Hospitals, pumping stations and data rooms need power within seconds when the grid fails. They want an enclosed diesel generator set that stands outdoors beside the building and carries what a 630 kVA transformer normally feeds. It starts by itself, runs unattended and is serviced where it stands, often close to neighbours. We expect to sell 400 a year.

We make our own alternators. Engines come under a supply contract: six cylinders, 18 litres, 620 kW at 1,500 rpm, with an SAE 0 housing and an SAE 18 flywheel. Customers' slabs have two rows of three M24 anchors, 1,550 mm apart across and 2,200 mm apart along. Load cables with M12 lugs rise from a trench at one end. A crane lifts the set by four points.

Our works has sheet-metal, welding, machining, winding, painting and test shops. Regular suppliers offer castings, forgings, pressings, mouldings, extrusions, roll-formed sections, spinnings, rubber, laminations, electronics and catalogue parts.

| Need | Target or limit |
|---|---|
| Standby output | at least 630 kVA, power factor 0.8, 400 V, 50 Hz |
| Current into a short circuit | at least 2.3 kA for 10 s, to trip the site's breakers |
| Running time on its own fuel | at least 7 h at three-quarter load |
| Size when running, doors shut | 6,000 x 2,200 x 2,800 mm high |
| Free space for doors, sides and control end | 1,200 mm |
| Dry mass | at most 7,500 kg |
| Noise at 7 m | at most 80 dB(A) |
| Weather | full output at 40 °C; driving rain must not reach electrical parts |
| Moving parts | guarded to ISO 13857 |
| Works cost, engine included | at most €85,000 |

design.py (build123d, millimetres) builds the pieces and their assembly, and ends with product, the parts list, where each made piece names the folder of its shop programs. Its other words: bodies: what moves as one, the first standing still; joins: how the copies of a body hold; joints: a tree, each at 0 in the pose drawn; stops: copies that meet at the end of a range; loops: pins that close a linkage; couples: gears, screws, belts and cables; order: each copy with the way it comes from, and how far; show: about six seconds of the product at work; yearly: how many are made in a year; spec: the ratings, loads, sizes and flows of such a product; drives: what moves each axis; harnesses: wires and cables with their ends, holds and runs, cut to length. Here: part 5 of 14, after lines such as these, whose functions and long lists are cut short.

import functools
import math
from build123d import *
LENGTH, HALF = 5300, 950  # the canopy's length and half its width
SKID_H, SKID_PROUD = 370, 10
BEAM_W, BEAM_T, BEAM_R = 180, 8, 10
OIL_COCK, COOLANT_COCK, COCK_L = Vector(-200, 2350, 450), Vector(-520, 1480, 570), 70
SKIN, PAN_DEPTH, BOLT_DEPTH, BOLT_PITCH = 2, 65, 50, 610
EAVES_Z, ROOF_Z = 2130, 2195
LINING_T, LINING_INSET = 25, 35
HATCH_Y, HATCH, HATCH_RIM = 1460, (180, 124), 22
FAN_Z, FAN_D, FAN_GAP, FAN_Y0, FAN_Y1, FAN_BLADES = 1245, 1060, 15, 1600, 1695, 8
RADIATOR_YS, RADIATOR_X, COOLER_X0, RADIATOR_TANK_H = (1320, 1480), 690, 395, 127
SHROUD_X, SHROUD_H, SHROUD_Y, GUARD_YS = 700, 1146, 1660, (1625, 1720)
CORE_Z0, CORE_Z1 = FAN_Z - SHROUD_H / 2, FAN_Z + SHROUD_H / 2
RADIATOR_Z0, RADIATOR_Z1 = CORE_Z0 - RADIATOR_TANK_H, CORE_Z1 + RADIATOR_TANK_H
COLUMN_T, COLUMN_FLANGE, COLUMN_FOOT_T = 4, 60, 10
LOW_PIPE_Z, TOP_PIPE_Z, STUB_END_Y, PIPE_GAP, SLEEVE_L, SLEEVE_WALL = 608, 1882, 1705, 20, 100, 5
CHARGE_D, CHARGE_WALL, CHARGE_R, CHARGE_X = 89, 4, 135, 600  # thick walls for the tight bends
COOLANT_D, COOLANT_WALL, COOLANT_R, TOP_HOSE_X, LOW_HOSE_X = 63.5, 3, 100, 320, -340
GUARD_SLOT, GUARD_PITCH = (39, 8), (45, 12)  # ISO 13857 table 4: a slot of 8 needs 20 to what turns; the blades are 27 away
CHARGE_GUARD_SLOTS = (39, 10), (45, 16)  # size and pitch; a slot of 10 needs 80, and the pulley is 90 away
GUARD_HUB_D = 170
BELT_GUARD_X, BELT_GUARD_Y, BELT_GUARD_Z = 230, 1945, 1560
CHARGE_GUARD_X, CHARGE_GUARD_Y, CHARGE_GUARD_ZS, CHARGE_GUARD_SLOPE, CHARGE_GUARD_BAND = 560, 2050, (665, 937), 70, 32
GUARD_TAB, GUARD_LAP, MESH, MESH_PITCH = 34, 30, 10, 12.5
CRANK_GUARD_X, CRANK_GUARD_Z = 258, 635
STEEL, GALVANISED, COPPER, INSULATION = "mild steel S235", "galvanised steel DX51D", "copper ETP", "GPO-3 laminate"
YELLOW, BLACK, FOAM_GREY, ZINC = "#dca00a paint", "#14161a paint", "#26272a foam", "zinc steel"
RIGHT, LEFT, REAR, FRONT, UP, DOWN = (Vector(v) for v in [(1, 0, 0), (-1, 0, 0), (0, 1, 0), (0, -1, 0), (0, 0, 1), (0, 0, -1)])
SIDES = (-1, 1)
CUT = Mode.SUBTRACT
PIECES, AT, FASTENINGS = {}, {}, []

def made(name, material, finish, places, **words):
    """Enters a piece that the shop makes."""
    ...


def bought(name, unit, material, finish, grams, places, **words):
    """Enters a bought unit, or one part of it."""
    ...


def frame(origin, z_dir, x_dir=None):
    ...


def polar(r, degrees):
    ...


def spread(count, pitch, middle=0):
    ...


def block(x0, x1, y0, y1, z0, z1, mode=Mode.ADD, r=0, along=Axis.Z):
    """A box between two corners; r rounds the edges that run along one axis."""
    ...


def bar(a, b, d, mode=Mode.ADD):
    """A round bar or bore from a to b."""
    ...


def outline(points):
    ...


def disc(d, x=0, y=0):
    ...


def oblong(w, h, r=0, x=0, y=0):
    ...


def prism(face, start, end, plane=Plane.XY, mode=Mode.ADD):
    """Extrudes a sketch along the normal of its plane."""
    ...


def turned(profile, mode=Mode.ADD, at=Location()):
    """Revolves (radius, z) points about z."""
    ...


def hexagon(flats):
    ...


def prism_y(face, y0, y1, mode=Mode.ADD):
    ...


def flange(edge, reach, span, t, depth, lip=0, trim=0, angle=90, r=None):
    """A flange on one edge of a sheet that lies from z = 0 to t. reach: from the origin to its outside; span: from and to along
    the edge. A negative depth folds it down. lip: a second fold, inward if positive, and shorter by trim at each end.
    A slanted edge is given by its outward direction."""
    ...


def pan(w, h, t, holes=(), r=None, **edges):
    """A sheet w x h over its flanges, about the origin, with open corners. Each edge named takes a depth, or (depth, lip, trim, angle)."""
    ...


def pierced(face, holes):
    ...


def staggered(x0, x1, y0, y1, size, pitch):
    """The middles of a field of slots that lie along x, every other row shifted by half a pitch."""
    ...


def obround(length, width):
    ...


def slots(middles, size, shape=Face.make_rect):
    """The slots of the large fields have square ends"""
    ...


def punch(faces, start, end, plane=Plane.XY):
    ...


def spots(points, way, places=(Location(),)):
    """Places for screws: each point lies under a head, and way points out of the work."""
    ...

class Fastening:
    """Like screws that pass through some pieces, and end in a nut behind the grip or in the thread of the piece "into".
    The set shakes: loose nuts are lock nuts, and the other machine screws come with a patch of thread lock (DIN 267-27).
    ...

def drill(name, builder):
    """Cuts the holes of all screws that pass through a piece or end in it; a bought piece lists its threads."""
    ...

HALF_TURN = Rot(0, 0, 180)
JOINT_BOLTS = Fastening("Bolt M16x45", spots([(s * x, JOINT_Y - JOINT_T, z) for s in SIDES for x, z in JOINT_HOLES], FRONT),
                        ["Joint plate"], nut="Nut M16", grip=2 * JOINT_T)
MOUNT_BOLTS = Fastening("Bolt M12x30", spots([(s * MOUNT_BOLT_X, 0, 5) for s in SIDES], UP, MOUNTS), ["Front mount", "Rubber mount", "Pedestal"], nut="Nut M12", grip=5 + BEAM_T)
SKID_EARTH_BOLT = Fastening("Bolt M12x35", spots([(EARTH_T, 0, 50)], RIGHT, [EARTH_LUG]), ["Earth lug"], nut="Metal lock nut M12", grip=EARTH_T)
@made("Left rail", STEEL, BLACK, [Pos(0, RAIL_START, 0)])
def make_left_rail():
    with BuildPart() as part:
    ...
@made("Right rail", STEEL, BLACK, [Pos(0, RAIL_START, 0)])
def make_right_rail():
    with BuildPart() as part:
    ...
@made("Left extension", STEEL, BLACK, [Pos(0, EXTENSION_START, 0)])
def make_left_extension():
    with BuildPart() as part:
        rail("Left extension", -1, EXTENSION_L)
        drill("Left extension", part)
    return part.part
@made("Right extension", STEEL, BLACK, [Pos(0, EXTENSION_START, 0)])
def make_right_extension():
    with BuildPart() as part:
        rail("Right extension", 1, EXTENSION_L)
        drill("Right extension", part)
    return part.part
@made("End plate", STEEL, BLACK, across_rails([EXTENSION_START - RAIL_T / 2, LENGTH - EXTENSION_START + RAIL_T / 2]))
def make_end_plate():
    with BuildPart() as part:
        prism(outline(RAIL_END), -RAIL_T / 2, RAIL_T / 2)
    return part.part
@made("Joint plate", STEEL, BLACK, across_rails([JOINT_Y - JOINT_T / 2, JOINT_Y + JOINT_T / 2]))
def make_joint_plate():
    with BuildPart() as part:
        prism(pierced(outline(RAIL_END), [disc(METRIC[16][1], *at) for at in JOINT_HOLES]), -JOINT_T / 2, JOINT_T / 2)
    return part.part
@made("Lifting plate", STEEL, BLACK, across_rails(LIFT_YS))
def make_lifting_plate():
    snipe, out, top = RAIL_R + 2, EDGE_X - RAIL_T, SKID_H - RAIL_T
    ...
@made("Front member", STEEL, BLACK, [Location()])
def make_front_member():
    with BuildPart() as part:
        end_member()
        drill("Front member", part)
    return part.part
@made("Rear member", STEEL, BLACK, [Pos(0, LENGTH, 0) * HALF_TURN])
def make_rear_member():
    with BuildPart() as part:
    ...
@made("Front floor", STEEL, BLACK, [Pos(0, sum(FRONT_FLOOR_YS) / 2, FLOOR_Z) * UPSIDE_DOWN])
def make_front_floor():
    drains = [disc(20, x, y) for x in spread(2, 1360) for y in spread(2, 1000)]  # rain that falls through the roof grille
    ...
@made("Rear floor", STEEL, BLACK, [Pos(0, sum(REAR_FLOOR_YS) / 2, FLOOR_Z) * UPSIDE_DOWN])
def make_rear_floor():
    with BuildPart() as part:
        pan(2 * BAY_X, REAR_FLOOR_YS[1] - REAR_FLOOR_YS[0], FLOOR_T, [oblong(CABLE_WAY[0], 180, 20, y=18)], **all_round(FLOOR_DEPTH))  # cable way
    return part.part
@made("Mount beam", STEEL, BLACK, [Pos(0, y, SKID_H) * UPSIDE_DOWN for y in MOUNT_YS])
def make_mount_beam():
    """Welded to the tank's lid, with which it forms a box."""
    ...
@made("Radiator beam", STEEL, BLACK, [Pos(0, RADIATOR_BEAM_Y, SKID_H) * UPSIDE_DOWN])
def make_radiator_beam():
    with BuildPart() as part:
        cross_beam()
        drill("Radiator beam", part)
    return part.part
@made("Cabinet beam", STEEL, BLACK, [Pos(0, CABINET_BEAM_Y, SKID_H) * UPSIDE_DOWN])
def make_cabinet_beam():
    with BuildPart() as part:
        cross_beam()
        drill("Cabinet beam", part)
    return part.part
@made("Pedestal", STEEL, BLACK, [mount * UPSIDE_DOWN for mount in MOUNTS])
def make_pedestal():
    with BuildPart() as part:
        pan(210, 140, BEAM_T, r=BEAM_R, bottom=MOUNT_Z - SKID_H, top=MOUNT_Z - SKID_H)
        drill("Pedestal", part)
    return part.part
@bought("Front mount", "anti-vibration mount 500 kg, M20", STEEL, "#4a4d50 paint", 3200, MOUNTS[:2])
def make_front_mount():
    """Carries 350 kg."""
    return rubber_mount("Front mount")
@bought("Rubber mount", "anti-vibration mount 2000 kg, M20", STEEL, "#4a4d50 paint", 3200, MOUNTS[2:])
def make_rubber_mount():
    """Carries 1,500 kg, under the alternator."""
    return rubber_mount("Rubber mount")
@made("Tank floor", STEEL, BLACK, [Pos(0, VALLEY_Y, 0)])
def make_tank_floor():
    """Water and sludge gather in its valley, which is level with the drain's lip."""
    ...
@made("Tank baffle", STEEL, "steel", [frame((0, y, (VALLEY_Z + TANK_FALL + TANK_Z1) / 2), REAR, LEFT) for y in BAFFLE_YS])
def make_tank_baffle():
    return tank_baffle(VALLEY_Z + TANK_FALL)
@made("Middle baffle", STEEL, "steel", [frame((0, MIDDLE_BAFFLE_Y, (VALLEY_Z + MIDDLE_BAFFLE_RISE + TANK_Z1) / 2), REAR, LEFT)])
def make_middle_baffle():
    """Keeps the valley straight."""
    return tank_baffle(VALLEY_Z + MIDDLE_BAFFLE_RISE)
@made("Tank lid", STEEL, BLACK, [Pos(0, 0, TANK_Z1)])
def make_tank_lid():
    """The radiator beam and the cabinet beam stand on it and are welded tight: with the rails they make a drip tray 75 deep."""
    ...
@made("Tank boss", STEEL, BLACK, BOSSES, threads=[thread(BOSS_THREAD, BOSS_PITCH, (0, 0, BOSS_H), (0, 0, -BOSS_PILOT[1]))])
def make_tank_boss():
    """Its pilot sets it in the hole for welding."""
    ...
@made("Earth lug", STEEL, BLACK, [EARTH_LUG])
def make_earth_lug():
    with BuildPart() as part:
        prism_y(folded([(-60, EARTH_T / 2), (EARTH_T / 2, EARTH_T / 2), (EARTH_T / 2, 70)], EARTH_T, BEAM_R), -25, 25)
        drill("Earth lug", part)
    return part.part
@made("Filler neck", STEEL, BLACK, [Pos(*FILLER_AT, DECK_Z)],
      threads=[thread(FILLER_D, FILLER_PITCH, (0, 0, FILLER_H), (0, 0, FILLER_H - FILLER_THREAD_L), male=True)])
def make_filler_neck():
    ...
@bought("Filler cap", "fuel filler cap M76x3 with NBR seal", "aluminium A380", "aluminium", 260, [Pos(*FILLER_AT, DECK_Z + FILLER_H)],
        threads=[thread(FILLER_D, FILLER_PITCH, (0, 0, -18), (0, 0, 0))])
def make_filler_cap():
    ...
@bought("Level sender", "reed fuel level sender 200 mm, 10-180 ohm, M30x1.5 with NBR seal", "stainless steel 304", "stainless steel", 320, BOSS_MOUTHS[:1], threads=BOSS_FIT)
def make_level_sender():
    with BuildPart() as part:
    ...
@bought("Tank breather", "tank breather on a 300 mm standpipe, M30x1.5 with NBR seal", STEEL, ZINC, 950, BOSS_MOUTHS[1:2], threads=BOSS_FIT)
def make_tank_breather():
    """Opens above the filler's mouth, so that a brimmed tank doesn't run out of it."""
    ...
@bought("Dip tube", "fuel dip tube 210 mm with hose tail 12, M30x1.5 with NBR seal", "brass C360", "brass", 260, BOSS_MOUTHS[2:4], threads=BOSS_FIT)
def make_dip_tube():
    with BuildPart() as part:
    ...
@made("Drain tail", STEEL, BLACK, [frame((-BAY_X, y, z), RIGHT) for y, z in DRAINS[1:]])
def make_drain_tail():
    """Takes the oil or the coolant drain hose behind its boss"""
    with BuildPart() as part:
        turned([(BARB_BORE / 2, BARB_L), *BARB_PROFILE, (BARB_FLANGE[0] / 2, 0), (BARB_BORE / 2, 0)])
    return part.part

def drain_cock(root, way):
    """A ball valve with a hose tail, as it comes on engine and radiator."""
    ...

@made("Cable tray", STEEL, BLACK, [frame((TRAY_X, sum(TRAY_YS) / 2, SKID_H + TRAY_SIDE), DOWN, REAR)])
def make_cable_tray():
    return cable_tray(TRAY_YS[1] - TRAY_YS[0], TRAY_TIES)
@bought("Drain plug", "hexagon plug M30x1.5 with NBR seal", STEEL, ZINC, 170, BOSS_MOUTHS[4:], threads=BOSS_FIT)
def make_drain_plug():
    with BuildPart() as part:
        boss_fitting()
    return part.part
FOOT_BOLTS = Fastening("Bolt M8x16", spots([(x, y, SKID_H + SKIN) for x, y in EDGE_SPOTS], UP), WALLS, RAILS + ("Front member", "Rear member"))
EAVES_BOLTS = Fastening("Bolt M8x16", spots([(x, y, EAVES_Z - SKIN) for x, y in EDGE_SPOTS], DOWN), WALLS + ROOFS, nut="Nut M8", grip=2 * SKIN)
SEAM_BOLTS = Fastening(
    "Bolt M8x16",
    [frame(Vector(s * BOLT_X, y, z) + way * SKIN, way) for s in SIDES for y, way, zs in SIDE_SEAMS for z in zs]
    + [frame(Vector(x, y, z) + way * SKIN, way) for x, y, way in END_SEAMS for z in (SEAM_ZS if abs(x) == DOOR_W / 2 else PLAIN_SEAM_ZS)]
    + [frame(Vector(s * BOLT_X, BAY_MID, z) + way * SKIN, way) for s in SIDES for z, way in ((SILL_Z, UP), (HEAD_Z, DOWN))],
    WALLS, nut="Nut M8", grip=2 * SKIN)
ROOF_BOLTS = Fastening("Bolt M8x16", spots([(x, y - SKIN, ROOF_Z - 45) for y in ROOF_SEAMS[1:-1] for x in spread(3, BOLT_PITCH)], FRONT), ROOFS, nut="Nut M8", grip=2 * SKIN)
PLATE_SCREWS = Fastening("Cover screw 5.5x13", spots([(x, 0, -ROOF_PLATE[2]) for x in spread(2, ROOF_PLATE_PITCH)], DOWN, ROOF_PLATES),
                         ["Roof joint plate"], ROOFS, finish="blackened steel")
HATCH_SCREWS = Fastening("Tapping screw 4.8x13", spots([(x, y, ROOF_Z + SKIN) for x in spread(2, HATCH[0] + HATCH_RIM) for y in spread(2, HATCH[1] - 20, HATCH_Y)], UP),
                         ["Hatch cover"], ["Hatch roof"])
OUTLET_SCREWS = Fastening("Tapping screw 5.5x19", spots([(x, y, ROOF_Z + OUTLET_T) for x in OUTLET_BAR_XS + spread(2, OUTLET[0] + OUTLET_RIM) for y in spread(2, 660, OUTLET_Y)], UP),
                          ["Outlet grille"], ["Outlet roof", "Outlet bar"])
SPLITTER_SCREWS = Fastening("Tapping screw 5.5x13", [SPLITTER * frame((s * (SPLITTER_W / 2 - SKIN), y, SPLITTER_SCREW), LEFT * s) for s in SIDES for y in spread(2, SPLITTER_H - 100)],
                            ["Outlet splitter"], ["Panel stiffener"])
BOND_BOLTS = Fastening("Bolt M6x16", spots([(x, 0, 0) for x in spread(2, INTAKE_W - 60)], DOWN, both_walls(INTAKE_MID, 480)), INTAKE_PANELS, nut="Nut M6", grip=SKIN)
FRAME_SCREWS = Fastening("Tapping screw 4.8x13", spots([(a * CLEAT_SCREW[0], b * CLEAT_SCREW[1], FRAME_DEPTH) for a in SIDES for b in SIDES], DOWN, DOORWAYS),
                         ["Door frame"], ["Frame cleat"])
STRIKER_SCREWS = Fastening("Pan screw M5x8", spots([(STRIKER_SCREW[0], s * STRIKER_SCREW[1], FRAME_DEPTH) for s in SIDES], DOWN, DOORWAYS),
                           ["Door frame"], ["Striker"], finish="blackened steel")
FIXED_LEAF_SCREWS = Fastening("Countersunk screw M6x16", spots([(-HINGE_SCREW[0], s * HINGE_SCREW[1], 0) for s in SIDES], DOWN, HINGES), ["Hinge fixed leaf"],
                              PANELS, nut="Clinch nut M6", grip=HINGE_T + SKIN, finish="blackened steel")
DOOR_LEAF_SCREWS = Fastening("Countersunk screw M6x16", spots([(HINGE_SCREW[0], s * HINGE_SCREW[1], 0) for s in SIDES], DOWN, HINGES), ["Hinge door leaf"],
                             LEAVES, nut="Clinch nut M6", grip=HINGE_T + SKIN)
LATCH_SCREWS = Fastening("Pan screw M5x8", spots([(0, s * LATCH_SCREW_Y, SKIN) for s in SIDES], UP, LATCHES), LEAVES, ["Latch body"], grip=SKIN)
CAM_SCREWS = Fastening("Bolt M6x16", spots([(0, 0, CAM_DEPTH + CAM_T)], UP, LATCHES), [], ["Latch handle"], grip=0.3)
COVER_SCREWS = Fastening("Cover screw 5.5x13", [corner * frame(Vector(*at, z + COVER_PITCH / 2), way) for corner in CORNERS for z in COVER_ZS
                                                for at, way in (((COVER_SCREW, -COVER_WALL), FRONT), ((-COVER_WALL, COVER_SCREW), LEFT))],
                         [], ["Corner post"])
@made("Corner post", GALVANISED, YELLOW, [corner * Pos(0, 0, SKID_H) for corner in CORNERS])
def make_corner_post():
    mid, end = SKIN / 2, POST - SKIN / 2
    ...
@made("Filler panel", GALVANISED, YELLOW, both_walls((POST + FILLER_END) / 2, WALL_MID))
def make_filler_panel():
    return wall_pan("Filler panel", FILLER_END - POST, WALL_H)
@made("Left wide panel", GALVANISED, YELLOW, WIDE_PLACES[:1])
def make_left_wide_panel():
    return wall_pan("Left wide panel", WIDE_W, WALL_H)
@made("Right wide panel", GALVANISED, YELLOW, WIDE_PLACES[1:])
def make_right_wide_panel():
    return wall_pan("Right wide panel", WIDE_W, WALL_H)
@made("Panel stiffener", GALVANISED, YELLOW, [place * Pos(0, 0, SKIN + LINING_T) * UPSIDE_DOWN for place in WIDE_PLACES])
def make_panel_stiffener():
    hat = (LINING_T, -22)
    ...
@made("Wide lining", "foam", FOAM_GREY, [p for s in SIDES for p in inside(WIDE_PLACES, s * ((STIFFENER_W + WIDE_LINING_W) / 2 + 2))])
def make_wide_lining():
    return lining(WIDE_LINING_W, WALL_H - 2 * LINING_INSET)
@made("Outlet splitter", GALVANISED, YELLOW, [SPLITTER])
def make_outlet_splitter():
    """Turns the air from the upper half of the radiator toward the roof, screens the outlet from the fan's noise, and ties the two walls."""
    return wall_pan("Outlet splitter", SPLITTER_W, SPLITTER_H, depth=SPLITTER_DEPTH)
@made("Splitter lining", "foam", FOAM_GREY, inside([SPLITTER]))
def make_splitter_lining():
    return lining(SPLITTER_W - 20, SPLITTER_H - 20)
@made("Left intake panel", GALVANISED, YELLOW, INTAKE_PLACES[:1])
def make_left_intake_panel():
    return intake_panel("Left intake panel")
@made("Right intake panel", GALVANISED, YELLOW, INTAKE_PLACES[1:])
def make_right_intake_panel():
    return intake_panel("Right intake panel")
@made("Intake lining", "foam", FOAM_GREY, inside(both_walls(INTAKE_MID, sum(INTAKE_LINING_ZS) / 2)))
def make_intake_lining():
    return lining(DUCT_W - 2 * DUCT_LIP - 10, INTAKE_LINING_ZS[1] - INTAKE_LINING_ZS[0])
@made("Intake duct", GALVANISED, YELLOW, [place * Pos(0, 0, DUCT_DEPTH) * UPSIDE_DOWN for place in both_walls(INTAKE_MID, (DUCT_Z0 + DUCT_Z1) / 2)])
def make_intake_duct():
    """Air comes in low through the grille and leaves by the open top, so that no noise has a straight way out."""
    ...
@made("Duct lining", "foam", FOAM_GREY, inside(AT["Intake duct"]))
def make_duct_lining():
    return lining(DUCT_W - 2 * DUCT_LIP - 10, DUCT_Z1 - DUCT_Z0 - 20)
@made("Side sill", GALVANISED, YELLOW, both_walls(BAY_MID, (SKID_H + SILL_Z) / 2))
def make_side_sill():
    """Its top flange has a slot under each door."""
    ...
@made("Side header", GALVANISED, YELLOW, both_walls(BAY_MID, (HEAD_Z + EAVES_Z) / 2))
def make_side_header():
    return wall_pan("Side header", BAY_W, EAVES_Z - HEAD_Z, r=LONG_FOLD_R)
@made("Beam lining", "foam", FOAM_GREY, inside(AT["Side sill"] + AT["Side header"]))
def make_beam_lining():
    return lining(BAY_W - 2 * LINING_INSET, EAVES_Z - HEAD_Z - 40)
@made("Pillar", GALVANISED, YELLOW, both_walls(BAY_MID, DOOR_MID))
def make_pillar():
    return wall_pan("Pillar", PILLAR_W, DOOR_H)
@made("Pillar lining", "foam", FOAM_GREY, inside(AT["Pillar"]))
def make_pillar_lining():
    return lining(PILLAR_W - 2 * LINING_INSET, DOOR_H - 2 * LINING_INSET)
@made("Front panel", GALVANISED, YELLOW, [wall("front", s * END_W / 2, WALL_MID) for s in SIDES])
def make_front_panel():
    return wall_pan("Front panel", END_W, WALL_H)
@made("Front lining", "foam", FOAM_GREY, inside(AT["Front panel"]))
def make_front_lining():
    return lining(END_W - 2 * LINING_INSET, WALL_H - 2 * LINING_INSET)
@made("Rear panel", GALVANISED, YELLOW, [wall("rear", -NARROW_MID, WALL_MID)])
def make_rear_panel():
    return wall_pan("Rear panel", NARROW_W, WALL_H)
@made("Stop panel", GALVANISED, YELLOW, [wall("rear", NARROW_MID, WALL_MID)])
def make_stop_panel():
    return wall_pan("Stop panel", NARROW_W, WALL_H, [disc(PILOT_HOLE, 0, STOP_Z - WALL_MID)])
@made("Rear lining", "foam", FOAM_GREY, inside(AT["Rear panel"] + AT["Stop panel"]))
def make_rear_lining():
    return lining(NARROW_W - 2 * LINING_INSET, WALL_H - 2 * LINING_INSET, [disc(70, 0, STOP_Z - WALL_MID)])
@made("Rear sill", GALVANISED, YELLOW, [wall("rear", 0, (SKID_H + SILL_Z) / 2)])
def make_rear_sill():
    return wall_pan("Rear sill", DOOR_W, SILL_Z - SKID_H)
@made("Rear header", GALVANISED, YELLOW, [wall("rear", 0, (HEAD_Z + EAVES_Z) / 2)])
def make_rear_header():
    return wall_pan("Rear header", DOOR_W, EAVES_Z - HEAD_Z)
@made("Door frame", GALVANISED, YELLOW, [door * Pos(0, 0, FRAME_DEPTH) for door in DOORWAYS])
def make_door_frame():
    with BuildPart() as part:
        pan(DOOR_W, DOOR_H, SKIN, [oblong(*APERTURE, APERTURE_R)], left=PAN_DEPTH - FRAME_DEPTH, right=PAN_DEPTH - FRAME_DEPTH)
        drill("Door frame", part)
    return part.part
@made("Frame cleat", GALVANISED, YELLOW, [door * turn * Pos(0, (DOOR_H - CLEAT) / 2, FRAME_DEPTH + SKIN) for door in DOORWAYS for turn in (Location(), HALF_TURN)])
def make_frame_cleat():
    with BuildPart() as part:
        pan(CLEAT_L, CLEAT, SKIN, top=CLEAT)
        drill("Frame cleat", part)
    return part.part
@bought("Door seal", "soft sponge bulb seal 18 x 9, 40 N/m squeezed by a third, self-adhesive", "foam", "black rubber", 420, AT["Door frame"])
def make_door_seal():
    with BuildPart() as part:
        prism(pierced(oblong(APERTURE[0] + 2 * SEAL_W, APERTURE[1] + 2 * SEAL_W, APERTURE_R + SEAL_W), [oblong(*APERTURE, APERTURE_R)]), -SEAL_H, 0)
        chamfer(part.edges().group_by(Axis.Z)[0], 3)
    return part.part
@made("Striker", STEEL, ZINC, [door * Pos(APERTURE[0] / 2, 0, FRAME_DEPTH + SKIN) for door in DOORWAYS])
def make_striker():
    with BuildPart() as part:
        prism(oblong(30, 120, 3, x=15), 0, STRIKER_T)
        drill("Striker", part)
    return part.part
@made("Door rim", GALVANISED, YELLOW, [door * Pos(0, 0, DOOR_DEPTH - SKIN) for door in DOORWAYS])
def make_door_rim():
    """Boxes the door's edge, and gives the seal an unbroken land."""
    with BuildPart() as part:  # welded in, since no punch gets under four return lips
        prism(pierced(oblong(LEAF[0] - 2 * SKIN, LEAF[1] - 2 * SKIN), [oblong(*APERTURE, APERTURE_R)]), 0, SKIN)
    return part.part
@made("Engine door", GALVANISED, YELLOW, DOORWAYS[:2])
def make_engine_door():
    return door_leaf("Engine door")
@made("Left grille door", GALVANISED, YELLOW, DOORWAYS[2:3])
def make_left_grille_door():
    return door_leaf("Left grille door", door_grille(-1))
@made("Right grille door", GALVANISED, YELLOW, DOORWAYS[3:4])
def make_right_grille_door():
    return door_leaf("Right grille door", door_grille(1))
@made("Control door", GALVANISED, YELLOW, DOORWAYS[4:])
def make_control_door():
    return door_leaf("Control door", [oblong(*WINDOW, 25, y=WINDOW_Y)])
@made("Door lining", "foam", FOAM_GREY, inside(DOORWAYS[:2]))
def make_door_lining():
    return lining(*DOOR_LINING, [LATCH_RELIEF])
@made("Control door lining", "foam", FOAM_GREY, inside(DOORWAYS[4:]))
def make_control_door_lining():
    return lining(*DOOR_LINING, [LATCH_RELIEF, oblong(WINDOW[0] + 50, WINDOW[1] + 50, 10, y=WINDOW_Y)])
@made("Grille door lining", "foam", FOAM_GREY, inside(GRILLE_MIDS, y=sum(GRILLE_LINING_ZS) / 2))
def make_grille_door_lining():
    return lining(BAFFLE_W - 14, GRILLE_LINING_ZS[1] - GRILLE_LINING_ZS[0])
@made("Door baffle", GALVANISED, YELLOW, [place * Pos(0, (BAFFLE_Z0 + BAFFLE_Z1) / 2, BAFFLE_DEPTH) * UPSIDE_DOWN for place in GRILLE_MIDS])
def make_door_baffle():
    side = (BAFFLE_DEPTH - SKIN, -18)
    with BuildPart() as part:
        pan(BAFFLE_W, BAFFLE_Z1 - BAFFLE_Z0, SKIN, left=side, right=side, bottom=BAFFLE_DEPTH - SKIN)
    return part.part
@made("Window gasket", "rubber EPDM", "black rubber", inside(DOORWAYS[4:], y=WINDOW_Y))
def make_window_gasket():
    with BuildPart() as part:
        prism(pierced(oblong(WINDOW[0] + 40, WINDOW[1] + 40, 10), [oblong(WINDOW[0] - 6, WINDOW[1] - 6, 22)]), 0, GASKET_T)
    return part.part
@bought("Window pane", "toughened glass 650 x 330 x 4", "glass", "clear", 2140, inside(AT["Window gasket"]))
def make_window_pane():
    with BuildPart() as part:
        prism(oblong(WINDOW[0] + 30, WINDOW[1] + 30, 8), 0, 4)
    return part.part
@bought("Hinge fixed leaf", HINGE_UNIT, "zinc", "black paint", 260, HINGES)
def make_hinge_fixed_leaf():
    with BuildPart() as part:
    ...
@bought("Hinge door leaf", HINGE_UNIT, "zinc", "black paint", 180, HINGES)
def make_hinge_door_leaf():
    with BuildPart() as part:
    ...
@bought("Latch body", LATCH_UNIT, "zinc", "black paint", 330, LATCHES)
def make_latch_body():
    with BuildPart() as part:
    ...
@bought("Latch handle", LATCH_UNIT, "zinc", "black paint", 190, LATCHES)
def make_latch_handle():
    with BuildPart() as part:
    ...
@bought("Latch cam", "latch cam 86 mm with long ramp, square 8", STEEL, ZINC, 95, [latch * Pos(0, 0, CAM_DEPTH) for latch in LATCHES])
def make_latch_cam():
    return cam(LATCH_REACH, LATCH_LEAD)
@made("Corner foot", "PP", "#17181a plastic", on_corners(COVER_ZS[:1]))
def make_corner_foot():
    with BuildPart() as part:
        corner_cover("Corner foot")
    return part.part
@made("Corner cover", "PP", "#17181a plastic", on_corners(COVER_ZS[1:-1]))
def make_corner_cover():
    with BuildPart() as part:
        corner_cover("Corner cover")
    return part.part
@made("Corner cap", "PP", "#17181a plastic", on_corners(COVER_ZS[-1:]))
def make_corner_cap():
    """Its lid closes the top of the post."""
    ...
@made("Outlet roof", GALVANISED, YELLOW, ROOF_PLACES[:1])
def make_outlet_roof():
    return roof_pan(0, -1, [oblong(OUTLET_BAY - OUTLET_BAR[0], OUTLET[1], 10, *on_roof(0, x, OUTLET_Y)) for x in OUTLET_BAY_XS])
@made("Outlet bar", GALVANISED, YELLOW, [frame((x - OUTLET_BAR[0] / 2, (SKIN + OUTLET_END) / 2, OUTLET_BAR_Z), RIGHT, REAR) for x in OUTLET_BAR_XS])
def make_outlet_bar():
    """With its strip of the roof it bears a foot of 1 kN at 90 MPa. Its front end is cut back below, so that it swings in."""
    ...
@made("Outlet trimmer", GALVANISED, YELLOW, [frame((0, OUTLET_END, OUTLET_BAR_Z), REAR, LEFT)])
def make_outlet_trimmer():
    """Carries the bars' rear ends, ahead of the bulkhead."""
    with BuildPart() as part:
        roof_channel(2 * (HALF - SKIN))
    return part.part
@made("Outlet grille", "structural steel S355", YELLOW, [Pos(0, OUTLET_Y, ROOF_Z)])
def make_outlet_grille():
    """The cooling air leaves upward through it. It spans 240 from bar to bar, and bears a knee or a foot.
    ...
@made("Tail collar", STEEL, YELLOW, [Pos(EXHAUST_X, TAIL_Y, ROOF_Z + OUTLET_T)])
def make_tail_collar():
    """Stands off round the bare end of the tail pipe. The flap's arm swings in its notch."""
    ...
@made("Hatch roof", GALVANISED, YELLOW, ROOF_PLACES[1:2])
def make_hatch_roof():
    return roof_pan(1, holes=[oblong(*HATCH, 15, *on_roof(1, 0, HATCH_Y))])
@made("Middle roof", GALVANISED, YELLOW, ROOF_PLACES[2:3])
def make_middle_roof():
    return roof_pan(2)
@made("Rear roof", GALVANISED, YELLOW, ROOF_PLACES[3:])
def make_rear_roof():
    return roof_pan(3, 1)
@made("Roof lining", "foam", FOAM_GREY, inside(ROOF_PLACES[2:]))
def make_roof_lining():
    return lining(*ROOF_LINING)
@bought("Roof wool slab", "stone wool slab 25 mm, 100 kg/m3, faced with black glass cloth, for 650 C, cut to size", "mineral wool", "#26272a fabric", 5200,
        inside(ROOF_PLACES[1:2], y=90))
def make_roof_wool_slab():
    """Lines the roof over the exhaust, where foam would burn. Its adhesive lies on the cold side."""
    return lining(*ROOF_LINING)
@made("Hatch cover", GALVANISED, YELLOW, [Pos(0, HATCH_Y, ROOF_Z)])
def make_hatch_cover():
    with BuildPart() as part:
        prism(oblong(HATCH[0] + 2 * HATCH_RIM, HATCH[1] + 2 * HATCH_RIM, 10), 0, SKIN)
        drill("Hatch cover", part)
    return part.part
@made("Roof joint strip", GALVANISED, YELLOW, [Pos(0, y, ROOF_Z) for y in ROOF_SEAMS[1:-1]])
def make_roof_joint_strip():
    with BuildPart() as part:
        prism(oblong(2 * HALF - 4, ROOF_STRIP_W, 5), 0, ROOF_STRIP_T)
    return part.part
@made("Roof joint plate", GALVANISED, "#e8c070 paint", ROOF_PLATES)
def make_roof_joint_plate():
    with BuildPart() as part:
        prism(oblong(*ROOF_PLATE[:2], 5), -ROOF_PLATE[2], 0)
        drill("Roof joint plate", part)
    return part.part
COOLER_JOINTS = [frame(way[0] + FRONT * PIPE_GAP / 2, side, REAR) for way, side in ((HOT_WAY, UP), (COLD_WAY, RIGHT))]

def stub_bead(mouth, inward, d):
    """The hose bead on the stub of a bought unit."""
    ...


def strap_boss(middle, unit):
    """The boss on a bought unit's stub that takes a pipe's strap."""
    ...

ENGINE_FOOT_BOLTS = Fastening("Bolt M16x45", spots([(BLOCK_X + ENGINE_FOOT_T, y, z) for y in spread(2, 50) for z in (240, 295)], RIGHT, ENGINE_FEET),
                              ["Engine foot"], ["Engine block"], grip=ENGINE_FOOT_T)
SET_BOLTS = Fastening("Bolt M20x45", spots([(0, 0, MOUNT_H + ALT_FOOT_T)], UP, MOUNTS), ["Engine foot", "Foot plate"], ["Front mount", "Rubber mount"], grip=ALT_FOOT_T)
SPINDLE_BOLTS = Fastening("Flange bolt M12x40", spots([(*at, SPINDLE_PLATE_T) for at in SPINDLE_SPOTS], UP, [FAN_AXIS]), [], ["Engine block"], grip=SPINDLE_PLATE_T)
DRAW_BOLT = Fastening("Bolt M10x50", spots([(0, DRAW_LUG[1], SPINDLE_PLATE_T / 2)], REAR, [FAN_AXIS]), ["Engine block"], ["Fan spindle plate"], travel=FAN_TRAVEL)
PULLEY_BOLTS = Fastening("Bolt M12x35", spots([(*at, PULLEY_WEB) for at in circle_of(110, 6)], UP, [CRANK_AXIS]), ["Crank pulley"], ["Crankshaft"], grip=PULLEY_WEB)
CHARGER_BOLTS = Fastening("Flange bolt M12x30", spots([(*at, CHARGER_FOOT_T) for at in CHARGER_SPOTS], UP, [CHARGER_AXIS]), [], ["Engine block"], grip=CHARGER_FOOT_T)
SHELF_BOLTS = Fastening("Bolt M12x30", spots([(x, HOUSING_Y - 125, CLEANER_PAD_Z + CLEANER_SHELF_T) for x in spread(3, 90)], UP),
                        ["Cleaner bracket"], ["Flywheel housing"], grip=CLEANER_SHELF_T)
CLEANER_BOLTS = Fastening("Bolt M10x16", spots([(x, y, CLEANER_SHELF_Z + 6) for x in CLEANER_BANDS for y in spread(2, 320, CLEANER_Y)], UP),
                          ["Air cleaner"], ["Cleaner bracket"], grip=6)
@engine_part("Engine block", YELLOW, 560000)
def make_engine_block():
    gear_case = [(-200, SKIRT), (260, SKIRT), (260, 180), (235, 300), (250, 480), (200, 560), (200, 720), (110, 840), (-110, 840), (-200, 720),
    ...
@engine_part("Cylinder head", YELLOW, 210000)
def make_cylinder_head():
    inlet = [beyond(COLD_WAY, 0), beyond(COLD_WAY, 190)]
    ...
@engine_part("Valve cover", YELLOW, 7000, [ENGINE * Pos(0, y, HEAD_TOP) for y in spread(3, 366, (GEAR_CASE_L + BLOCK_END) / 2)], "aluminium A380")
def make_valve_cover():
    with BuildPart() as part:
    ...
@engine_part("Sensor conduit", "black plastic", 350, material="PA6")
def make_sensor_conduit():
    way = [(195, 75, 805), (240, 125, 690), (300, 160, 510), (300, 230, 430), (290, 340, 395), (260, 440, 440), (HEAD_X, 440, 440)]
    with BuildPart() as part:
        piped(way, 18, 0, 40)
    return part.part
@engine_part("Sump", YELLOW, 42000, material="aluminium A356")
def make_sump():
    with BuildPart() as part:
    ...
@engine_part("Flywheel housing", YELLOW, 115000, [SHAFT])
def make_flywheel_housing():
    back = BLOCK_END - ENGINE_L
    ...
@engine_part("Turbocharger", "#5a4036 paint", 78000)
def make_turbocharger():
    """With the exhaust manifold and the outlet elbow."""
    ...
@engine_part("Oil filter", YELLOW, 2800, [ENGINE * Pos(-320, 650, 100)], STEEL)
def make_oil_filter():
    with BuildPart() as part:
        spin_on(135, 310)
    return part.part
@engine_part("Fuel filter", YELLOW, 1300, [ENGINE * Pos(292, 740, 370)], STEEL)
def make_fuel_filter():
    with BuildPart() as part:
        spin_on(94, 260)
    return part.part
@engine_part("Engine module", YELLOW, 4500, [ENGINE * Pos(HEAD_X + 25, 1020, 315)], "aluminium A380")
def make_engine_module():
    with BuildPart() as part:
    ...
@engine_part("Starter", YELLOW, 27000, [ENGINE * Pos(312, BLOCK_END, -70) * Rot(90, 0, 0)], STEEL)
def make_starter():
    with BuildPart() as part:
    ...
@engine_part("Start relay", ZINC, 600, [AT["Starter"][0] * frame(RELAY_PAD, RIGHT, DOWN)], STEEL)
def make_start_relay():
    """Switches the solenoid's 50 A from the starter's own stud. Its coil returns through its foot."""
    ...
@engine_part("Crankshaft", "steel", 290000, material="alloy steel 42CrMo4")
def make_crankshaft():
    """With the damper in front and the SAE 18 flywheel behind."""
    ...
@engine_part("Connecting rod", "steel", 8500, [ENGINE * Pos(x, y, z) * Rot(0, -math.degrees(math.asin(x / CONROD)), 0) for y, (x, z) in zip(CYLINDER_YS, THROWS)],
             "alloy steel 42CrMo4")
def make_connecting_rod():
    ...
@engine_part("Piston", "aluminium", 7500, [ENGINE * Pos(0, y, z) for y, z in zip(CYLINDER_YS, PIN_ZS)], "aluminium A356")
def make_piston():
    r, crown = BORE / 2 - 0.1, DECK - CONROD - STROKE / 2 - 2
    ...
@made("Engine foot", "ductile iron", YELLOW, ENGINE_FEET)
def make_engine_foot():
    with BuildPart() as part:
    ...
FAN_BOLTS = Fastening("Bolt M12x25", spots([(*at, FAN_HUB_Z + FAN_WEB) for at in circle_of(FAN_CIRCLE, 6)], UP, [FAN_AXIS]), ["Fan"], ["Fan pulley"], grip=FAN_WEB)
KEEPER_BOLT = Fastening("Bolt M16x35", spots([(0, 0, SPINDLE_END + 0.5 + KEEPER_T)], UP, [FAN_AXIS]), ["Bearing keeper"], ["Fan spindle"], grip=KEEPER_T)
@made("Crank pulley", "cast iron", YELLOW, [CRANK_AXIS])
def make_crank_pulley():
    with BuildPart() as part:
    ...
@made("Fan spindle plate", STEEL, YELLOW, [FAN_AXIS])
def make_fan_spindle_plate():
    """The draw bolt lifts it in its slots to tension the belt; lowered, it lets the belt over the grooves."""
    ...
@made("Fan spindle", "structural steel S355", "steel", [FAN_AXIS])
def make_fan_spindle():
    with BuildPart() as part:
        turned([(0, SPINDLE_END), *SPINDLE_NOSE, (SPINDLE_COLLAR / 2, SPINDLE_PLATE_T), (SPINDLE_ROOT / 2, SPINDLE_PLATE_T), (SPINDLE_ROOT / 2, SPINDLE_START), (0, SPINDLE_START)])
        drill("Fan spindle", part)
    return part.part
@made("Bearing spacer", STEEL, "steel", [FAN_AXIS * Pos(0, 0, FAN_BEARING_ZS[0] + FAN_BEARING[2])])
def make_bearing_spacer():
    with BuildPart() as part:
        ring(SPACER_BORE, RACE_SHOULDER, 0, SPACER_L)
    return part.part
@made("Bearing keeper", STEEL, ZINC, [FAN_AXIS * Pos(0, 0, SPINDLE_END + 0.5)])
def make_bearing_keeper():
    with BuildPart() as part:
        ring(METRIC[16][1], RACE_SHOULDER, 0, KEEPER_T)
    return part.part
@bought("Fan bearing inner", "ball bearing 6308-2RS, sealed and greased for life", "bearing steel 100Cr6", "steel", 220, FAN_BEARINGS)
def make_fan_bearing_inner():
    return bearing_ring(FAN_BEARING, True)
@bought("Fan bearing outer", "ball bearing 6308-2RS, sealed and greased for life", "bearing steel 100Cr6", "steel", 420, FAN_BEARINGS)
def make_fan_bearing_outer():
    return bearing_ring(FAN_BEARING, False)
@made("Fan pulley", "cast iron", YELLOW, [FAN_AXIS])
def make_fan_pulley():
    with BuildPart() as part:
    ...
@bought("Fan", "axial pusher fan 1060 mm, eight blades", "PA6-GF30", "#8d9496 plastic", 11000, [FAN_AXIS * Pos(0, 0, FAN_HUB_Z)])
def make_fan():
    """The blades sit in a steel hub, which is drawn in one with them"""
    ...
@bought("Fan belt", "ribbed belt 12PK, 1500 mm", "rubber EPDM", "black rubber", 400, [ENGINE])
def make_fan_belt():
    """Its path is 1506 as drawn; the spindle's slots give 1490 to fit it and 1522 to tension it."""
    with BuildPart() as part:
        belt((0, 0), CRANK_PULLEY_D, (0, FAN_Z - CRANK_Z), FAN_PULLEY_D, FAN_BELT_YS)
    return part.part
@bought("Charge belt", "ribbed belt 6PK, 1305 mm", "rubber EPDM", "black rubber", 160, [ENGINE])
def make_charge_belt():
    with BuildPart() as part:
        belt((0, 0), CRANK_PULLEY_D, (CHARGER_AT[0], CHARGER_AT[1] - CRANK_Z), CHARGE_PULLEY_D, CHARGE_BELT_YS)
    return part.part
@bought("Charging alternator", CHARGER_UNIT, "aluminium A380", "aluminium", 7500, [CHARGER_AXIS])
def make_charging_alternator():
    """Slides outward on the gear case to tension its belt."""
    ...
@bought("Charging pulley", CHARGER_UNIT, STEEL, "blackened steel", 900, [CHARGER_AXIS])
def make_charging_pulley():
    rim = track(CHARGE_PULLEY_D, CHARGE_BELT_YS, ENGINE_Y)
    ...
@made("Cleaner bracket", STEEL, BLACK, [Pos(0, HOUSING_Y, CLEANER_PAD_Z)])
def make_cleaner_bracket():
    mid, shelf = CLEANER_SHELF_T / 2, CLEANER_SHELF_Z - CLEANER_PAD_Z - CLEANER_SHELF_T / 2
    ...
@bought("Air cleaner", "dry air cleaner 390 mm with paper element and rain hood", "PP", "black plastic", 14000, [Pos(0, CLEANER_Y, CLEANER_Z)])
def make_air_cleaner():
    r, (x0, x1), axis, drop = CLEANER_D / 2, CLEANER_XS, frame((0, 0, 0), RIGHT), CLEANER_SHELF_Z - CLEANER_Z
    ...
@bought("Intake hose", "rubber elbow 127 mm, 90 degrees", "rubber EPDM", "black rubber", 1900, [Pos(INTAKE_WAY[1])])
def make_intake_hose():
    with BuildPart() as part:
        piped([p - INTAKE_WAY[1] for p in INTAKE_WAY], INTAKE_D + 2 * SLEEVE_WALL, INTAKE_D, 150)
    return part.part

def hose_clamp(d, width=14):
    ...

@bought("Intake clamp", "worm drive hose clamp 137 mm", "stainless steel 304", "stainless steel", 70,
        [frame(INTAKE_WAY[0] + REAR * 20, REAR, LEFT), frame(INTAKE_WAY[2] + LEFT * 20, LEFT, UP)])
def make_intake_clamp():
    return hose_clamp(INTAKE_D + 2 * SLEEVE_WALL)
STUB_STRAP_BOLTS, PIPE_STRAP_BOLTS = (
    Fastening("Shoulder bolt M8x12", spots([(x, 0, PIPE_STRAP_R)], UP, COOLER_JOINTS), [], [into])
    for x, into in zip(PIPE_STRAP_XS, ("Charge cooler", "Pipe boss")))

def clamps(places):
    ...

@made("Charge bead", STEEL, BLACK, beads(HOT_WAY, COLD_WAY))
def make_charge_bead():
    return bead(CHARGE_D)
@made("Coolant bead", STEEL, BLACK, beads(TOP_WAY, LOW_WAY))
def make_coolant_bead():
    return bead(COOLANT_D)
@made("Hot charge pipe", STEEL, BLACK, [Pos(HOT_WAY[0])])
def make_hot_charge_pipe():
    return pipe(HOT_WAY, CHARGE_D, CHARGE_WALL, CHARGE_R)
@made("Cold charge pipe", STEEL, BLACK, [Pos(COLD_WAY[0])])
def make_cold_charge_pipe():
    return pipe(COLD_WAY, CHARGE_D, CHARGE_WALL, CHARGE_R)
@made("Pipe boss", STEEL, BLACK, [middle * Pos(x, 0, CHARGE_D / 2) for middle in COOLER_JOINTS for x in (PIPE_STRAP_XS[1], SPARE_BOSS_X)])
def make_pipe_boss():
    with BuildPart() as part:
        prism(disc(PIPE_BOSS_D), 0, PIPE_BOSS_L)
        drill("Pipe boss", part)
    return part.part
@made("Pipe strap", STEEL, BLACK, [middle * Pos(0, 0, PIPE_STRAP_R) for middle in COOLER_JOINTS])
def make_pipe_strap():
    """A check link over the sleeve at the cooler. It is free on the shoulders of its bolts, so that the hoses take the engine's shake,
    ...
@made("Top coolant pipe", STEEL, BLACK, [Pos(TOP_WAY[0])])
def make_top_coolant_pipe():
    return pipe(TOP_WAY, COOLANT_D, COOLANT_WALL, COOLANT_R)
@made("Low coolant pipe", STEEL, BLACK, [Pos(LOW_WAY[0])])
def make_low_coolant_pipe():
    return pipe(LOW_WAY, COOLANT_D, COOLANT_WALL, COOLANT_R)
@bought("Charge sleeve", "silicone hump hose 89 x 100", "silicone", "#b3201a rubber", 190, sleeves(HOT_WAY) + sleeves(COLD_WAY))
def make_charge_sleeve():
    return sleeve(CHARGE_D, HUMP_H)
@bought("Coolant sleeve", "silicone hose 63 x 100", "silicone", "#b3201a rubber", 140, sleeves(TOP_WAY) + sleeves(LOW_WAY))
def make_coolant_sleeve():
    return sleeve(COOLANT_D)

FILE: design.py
@bought("Charge clamp", "T-bolt hose clamp 99 mm", "stainless steel 304", "stainless steel", 95, clamps(AT["Charge sleeve"]))
def make_charge_clamp():
    d, width = CHARGE_D + 2 * SLEEVE_WALL, 19
    band = hose_clamp(d, width)
    with BuildPart() as part:
        add(band)
        for y in spread(2, 28):
            prism(disc(12, d / 2 + 5, y), -width / 2, width / 2)  # trunnions
        for section, end in ((disc(14), 32), (hexagon(11), 39), (disc(6), 45)):  # spring sleeve, nut and the bolt's end
            prism_y(Pos(d / 2 + 5, 0) * section, 18, end)
    return part.part


@bought("Coolant clamp", "worm drive hose clamp 74 mm", "stainless steel 304", "stainless steel", 45, clamps(AT["Coolant sleeve"]))
def make_coolant_clamp():
    return hose_clamp(COOLANT_D + 2 * SLEEVE_WALL)


# =====================================================================================================================
# Cooling pack, guards and bulkhead
# =====================================================================================================================
PACK_UNIT = "radiator 240 kW and charge air cooler 90 kW, side by side"
RADIATOR_MID, RADIATOR_DEPTH = sum(RADIATOR_YS) / 2, RADIATOR_YS[1] - RADIATOR_YS[0]
PACK = Pos(0, RADIATOR_MID, FAN_Z)
COLUMN_X, COLUMN_Z0 = RADIATOR_X + COLUMN_T, SKID_H + COLUMN_FOOT_T
FLANGE_BOLT_X = RADIATOR_X + COLUMN_FLANGE - 22
BULKHEAD_Y, BULKHEAD_X, BULKHEAD_TOP = RADIATOR_YS[0] - SKIN, HALF - SKIN - LINING_T, EAVES_Z - 4
NECK_Y, NECK_H = HATCH_Y - RADIATOR_MID - 15, 60
CORE_TUBE, CORE_TUBE_WALL = (11, RADIATOR_DEPTH - 30), 1.5

COLUMN_BOLTS = Fastening("Bolt M12x35", spots([(s * 645, y, COLUMN_Z0) for s in SIDES for y in spread(2, 80, RADIATOR_MID)], UP),
                         ["Column foot", "Radiator beam"], nut="Weld nut M12", grip=COLUMN_FOOT_T + BEAM_T)
PACK_BOLTS = Fastening("Bolt M10x16", [frame((s * COLUMN_X, y, z), RIGHT * s) for s in SIDES for y in spread(2, 80, RADIATOR_MID) for z in (LOW_PIPE_Z, TOP_PIPE_Z)],
                       ["Radiator column"], ["Radiator", "Charge cooler"], grip=COLUMN_T, wider=1)  # ISO 273 coarse, as they stand far apart
SHROUD_BOLTS = Fastening("Bolt M6x16", spots([(s * FLANGE_BOLT_X, RADIATOR_YS[1] + SKIN, z) for s in SIDES for z in spread(3, 480, FAN_Z)], REAR),
                         ["Shroud"], ["Radiator column"])
WING_BOLTS = Fastening("Bolt M6x16", spots([(s * FLANGE_BOLT_X, BULKHEAD_Y, z) for s in SIDES for z in spread(2, 720, FAN_Z)], FRONT),
                       ["Bulkhead wing"], ["Radiator column"])
BULKHEAD_SCREWS = Fastening("Tapping screw 5.5x13", spots([(s * 800, BULKHEAD_Y - SKIN, z) for s in SIDES for z in (410, 510, 1980, 2090)], FRONT),
                            ["Bulkhead head", "Bulkhead foot"], ["Bulkhead wing"])
GUARD_BOLTS = Fastening("Bolt M6x16", [frame((s * (SHROUD_X + SKIN), GUARD_YS[0] + 17, z), RIGHT * s) for s in SIDES for z in spread(5, 260, FAN_Z)],
                        ["Fan guard"], ["Shroud"], nut="Clinch nut M6", grip=2 * SKIN)
GUARD_SCREW_SPOTS = {"Right belt guard": [(BELT_GUARD_X + 19, z) for z in (1120, 1500)], "Left belt guard": [(-BELT_GUARD_X - 19, z) for z in (990, 1370)],
                     "Charge guard": [(CHARGE_GUARD_X + 19, z) for z in (715, 870)]}
BELT_GUARD_SCREWS = Fastening("Tapping screw 5.5x13", spots([(x, GUARD_YS[1] + SKIN, z) for row in GUARD_SCREW_SPOTS.values() for x, z in row], REAR),
                              list(GUARD_SCREW_SPOTS), ["Fan guard"])
# The right belt guard laps onto the sloping top of the charge guard. SETBACK: from the nominal edge of such a bend to the corner of its middle planes.
SETBACK = SKIN * (2 - 1.5 * math.tan(math.radians(CHARGE_GUARD_SLOPE / 2)))
CHARGE_GUARD_TOP = Pos(CHARGE_GUARD_X - SKIN / 2, 0, CHARGE_GUARD_ZS[1] - SETBACK) * Rot(0, 90 - CHARGE_GUARD_SLOPE, 0)
GUARD_KNEE = (CHARGE_GUARD_ZS[1] - 2 * SETBACK + SKIN / math.sin(math.radians(CHARGE_GUARD_SLOPE))
              + (CHARGE_GUARD_X - BELT_GUARD_X) / math.tan(math.radians(CHARGE_GUARD_SLOPE)))
LAP_SCREW_Y = BELT_GUARD_Y - 60
LAP_SCREWS = [Fastening("Tapping screw 5.5x13", [place], [upper], [lower]) for place, upper, lower in (
    (CHARGE_GUARD_TOP * Pos(-282, LAP_SCREW_Y, 1.5 * SKIN), "Right belt guard", "Charge guard"),
    (Pos(0, LAP_SCREW_Y, BELT_GUARD_Z + SKIN), "Right belt guard", "Left belt guard"),
    (frame((-BELT_GUARD_X, LAP_SCREW_Y, CORE_Z0 + GUARD_LAP / 2), LEFT), "Left belt guard", "Crank guard"))]
CRANK_GUARD_SCREWS = Fastening("Tapping screw 5.5x13", spots([(x, GUARD_YS[1] - 18, CORE_Z0 - 2 * SKIN) for x in spread(2, 360)], DOWN), ["Crank guard"], ["Fan guard"])


def core(x0, x1, d, stubs):
    """Flat tubes between two tanks, with a stub on each. The fins between the tubes are not drawn"""
    half, high = RADIATOR_DEPTH / 2, SHROUD_H / 2
    count = int((x1 - x0) / 20)
    tubes = spread(count, (x1 - x0 - CORE_TUBE[0]) / (count - 1), (x0 + x1) / 2)
    add([Solid.extrude(Pos(x, 0, -high) * oblong(*CORE_TUBE), UP * SHROUD_H) for x in tubes])
    for s, x, z in zip(SIDES, stubs, (LOW_PIPE_Z - FAN_Z, TOP_PIPE_Z - FAN_Z)):
        block(x0, x1, -half, half, s * high, s * (high + RADIATOR_TANK_H), r=8, along=Axis.X)
        turned([(0, half), (d / 2 + 10, half), (d / 2 + 10, half + 40), (d / 2, half + 90), (d / 2, STUB_END_Y - RADIATOR_MID), (0, STUB_END_Y - RADIATOR_MID)],
               at=frame((x, 0, z), REAR))
        stub_bead((x, STUB_END_Y - RADIATOR_MID, z), FRONT, d)
        block(x0 + 25, x1 - 25, 6 - half, half - 6, s * (high + 6), s * (high + RADIATOR_TANK_H - 6), CUT)
        bar((x, 0, z), (x, STUB_END_Y - RADIATOR_MID, z), d - 8, CUT)
    punch([oblong(*(size - 2 * CORE_TUBE_WALL for size in CORE_TUBE), x=x) for x in tubes[1:-1]], -high - 6, high + 6)


@bought("Radiator", PACK_UNIT, "aluminium 3003-H14", BLACK, 125000, [PACK])
def make_radiator():
    top = RADIATOR_Z1 - FAN_Z
    with BuildPart() as part:
        core(-RADIATOR_X, COOLER_X0, COOLANT_D, (LOW_HOSE_X, TOP_HOSE_X))
        turned([(0, top), (26, top), (26, top + NECK_H), (36, top + NECK_H), (36, top + NECK_H + 14), (0, top + NECK_H + 18)], at=Pos(0, NECK_Y))  # neck and 1 bar cap
        drain_cock(COOLANT_COCK - PACK.position, REAR)
        drill("Radiator", part)
    return part.part


@bought("Charge cooler", PACK_UNIT, "aluminium 3003-H14", "#3a3f44 paint", 38000, [PACK])
def make_charge_cooler():
    with BuildPart() as part:
        for middle in COOLER_JOINTS:
            strap_boss(middle, PACK)
        core(COOLER_X0, RADIATOR_X, CHARGE_D, (CHARGE_X, CHARGE_X))
        drill("Charge cooler", part)
    return part.part


@made("Radiator column", STEEL, BLACK, [frame((s * RADIATOR_X, RADIATOR_MID, (COLUMN_Z0 + RADIATOR_Z1) / 2), RIGHT * s, REAR * s) for s in SIDES])
def make_radiator_column():
    with BuildPart() as part:
        pan(RADIATOR_DEPTH, RADIATOR_Z1 - COLUMN_Z0, COLUMN_T, left=COLUMN_FLANGE, right=COLUMN_FLANGE)
        punch([disc(24, (RADIATOR_Z1 - COLUMN_Z0) / 2 - 35, COLUMN_FLANGE / 2 + COLUMN_T)], 0, RADIATOR_DEPTH, Plane.YZ.offset(-RADIATOR_DEPTH / 2))  # for shackles
        drill("Radiator column", part)
    return part.part


@made("Column foot", STEEL, BLACK, [Pos(s * 675, RADIATOR_MID, SKID_H) * turn for s, turn in zip(SIDES, (HALF_TURN, Location()))])
def make_column_foot():
    with BuildPart() as part:
        prism(oblong(120, RADIATOR_DEPTH, 8), 0, COLUMN_FOOT_T)
        drill("Column foot", part)
    return part.part


@made("Shroud", STEEL, BLACK, [frame((0, SHROUD_Y, FAN_Z), FRONT, RIGHT)])
def make_shroud():
    depth = SHROUD_Y - RADIATOR_YS[1]
    side = (depth, SHROUD_X - SKIN - RADIATOR_X - COLUMN_FLANGE)
    with BuildPart() as part:
        pan(2 * SHROUD_X, SHROUD_H, SKIN, [disc(FAN_D + 2 * FAN_GAP)], left=side, right=side, bottom=depth, top=depth)
        drill("Shroud", part)
    return part.part


GUARD_W = SHROUD_X + SKIN
GUARD_HALVES = [frame((s * GUARD_W / 2, GUARD_YS[1], FAN_Z), FRONT, RIGHT * s) for s in SIDES]


@made("Fan guard", STEEL, BLACK, GUARD_HALVES)
def make_fan_guard():
    """One half; the other is the same piece, turned about the fan's axis."""
    depth, hub = GUARD_YS[1] - GUARD_YS[0], (-GUARD_W / 2, 0)
    screws = [(abs(x) - GUARD_W / 2, (z - FAN_Z) * math.copysign(1, x)) for row in GUARD_SCREW_SPOTS.values() for x, z in row]
    field = [at for at in staggered(15 - GUARD_W / 2, GUARD_W / 2 - 20, 25 - SHROUD_H / 2, SHROUD_H / 2 - 25, GUARD_SLOT, GUARD_PITCH)
             if math.dist(at, hub) > GUARD_HUB_D / 2 + 35 and all(abs(at[0] - x) > 30 or abs(at[1] - y) > 16 for x, y in screws)]
    with BuildPart() as part:
        pan(GUARD_W, SHROUD_H + 2 * SKIN, SKIN, slots(field, GUARD_SLOT), right=depth, bottom=depth, top=depth)
        prism(disc(GUARD_HUB_D, *hub), 0, SKIN, mode=CUT)
        drill("Fan guard", part)
    return part.part


BELT_GUARD_L = BELT_GUARD_Y - GUARD_YS[1]


def guard_field(w, h, size=GUARD_SLOT, pitch=GUARD_PITCH, shape=Face.make_rect, rim=18):
    return slots(staggered(rim - w / 2, w / 2 - rim, rim - h / 2, h / 2 - rim, size, pitch), size, shape)


def belt_guard(name, h, tab, back, **foot):
    """A slotted side with half of the top. Its tab is screwed to the fan guard, and its back closes up to the gear case."""
    with BuildPart() as part:
        pan(BELT_GUARD_L, h, SKIN, guard_field(BELT_GUARD_L, h - GUARD_LAP), top=BELT_GUARD_X + GUARD_LAP / 2, **{tab: -GUARD_TAB, back: 45}, **foot)
        drill(name, part)
    return part.part


def guard_side(x, y0, y1, z0, z1):
    return frame((x, (y0 + y1) / 2, (z0 + z1) / 2), LEFT * math.copysign(1, x), FRONT * math.copysign(1, x))


@made("Right belt guard", STEEL, BLACK, [guard_side(BELT_GUARD_X, GUARD_YS[1], BELT_GUARD_Y, GUARD_KNEE, BELT_GUARD_Z + SKIN)])
def make_right_belt_guard():
    return belt_guard("Right belt guard", BELT_GUARD_Z + SKIN - GUARD_KNEE, "right", "left", bottom=(-90, 0, 0, CHARGE_GUARD_SLOPE))


@made("Left belt guard", STEEL, BLACK, [guard_side(-BELT_GUARD_X, GUARD_YS[1], BELT_GUARD_Y, CORE_Z0, BELT_GUARD_Z)])
def make_left_belt_guard():
    return belt_guard("Left belt guard", BELT_GUARD_Z - CORE_Z0, "left", "right")


CHARGE_GUARD_H, CHARGE_GUARD_DEPTH = CHARGE_GUARD_ZS[1] - CHARGE_GUARD_ZS[0], CHARGE_GUARD_X - CRANK_GUARD_X - 4


@made("Charge guard", STEEL, BLACK, [guard_side(CHARGE_GUARD_X, GUARD_YS[1], CHARGE_GUARD_Y, *CHARGE_GUARD_ZS)])
def make_charge_guard():
    """A box round the charging alternator: slotted side and top, and a plain floor."""
    w, h, band, bend, top_l = CHARGE_GUARD_Y - GUARD_YS[1], CHARGE_GUARD_H, CHARGE_GUARD_BAND, 2 * SKIN, 305
    left, right, low, high = -w / 2, w / 2 - bend, bend - h / 2, h / 2 - bend
    top = Plane((0, h / 2, 0), x_dir=RIGHT, z_dir=(0, *polar(1, 90 + CHARGE_GUARD_SLOPE)))
    with BuildPart() as part:
        flange("right", w / 2, (low, high), SKIN, -GUARD_TAB)
        flange("top", h / 2, (left, right), SKIN, top_l, angle=CHARGE_GUARD_SLOPE)
        flange("bottom", h / 2, (left + band - bend, right), SKIN, CHARGE_GUARD_DEPTH)
        side = outline([(left + band - bend, low), (right, low), (right, high), (left, high), (left, band - h / 2)])
        prism(pierced(side, [Pos(0, band / 2) * slot for slot in guard_field(w, h - band, *CHARGE_GUARD_SLOTS, obround)]), 0, SKIN)
        drill("Charge guard", part)
        punch([Pos(0, (top_l - band) / 2) * slot for slot in guard_field(w, top_l - band, *CHARGE_GUARD_SLOTS, obround)], -5, 5, top)
    return part.part
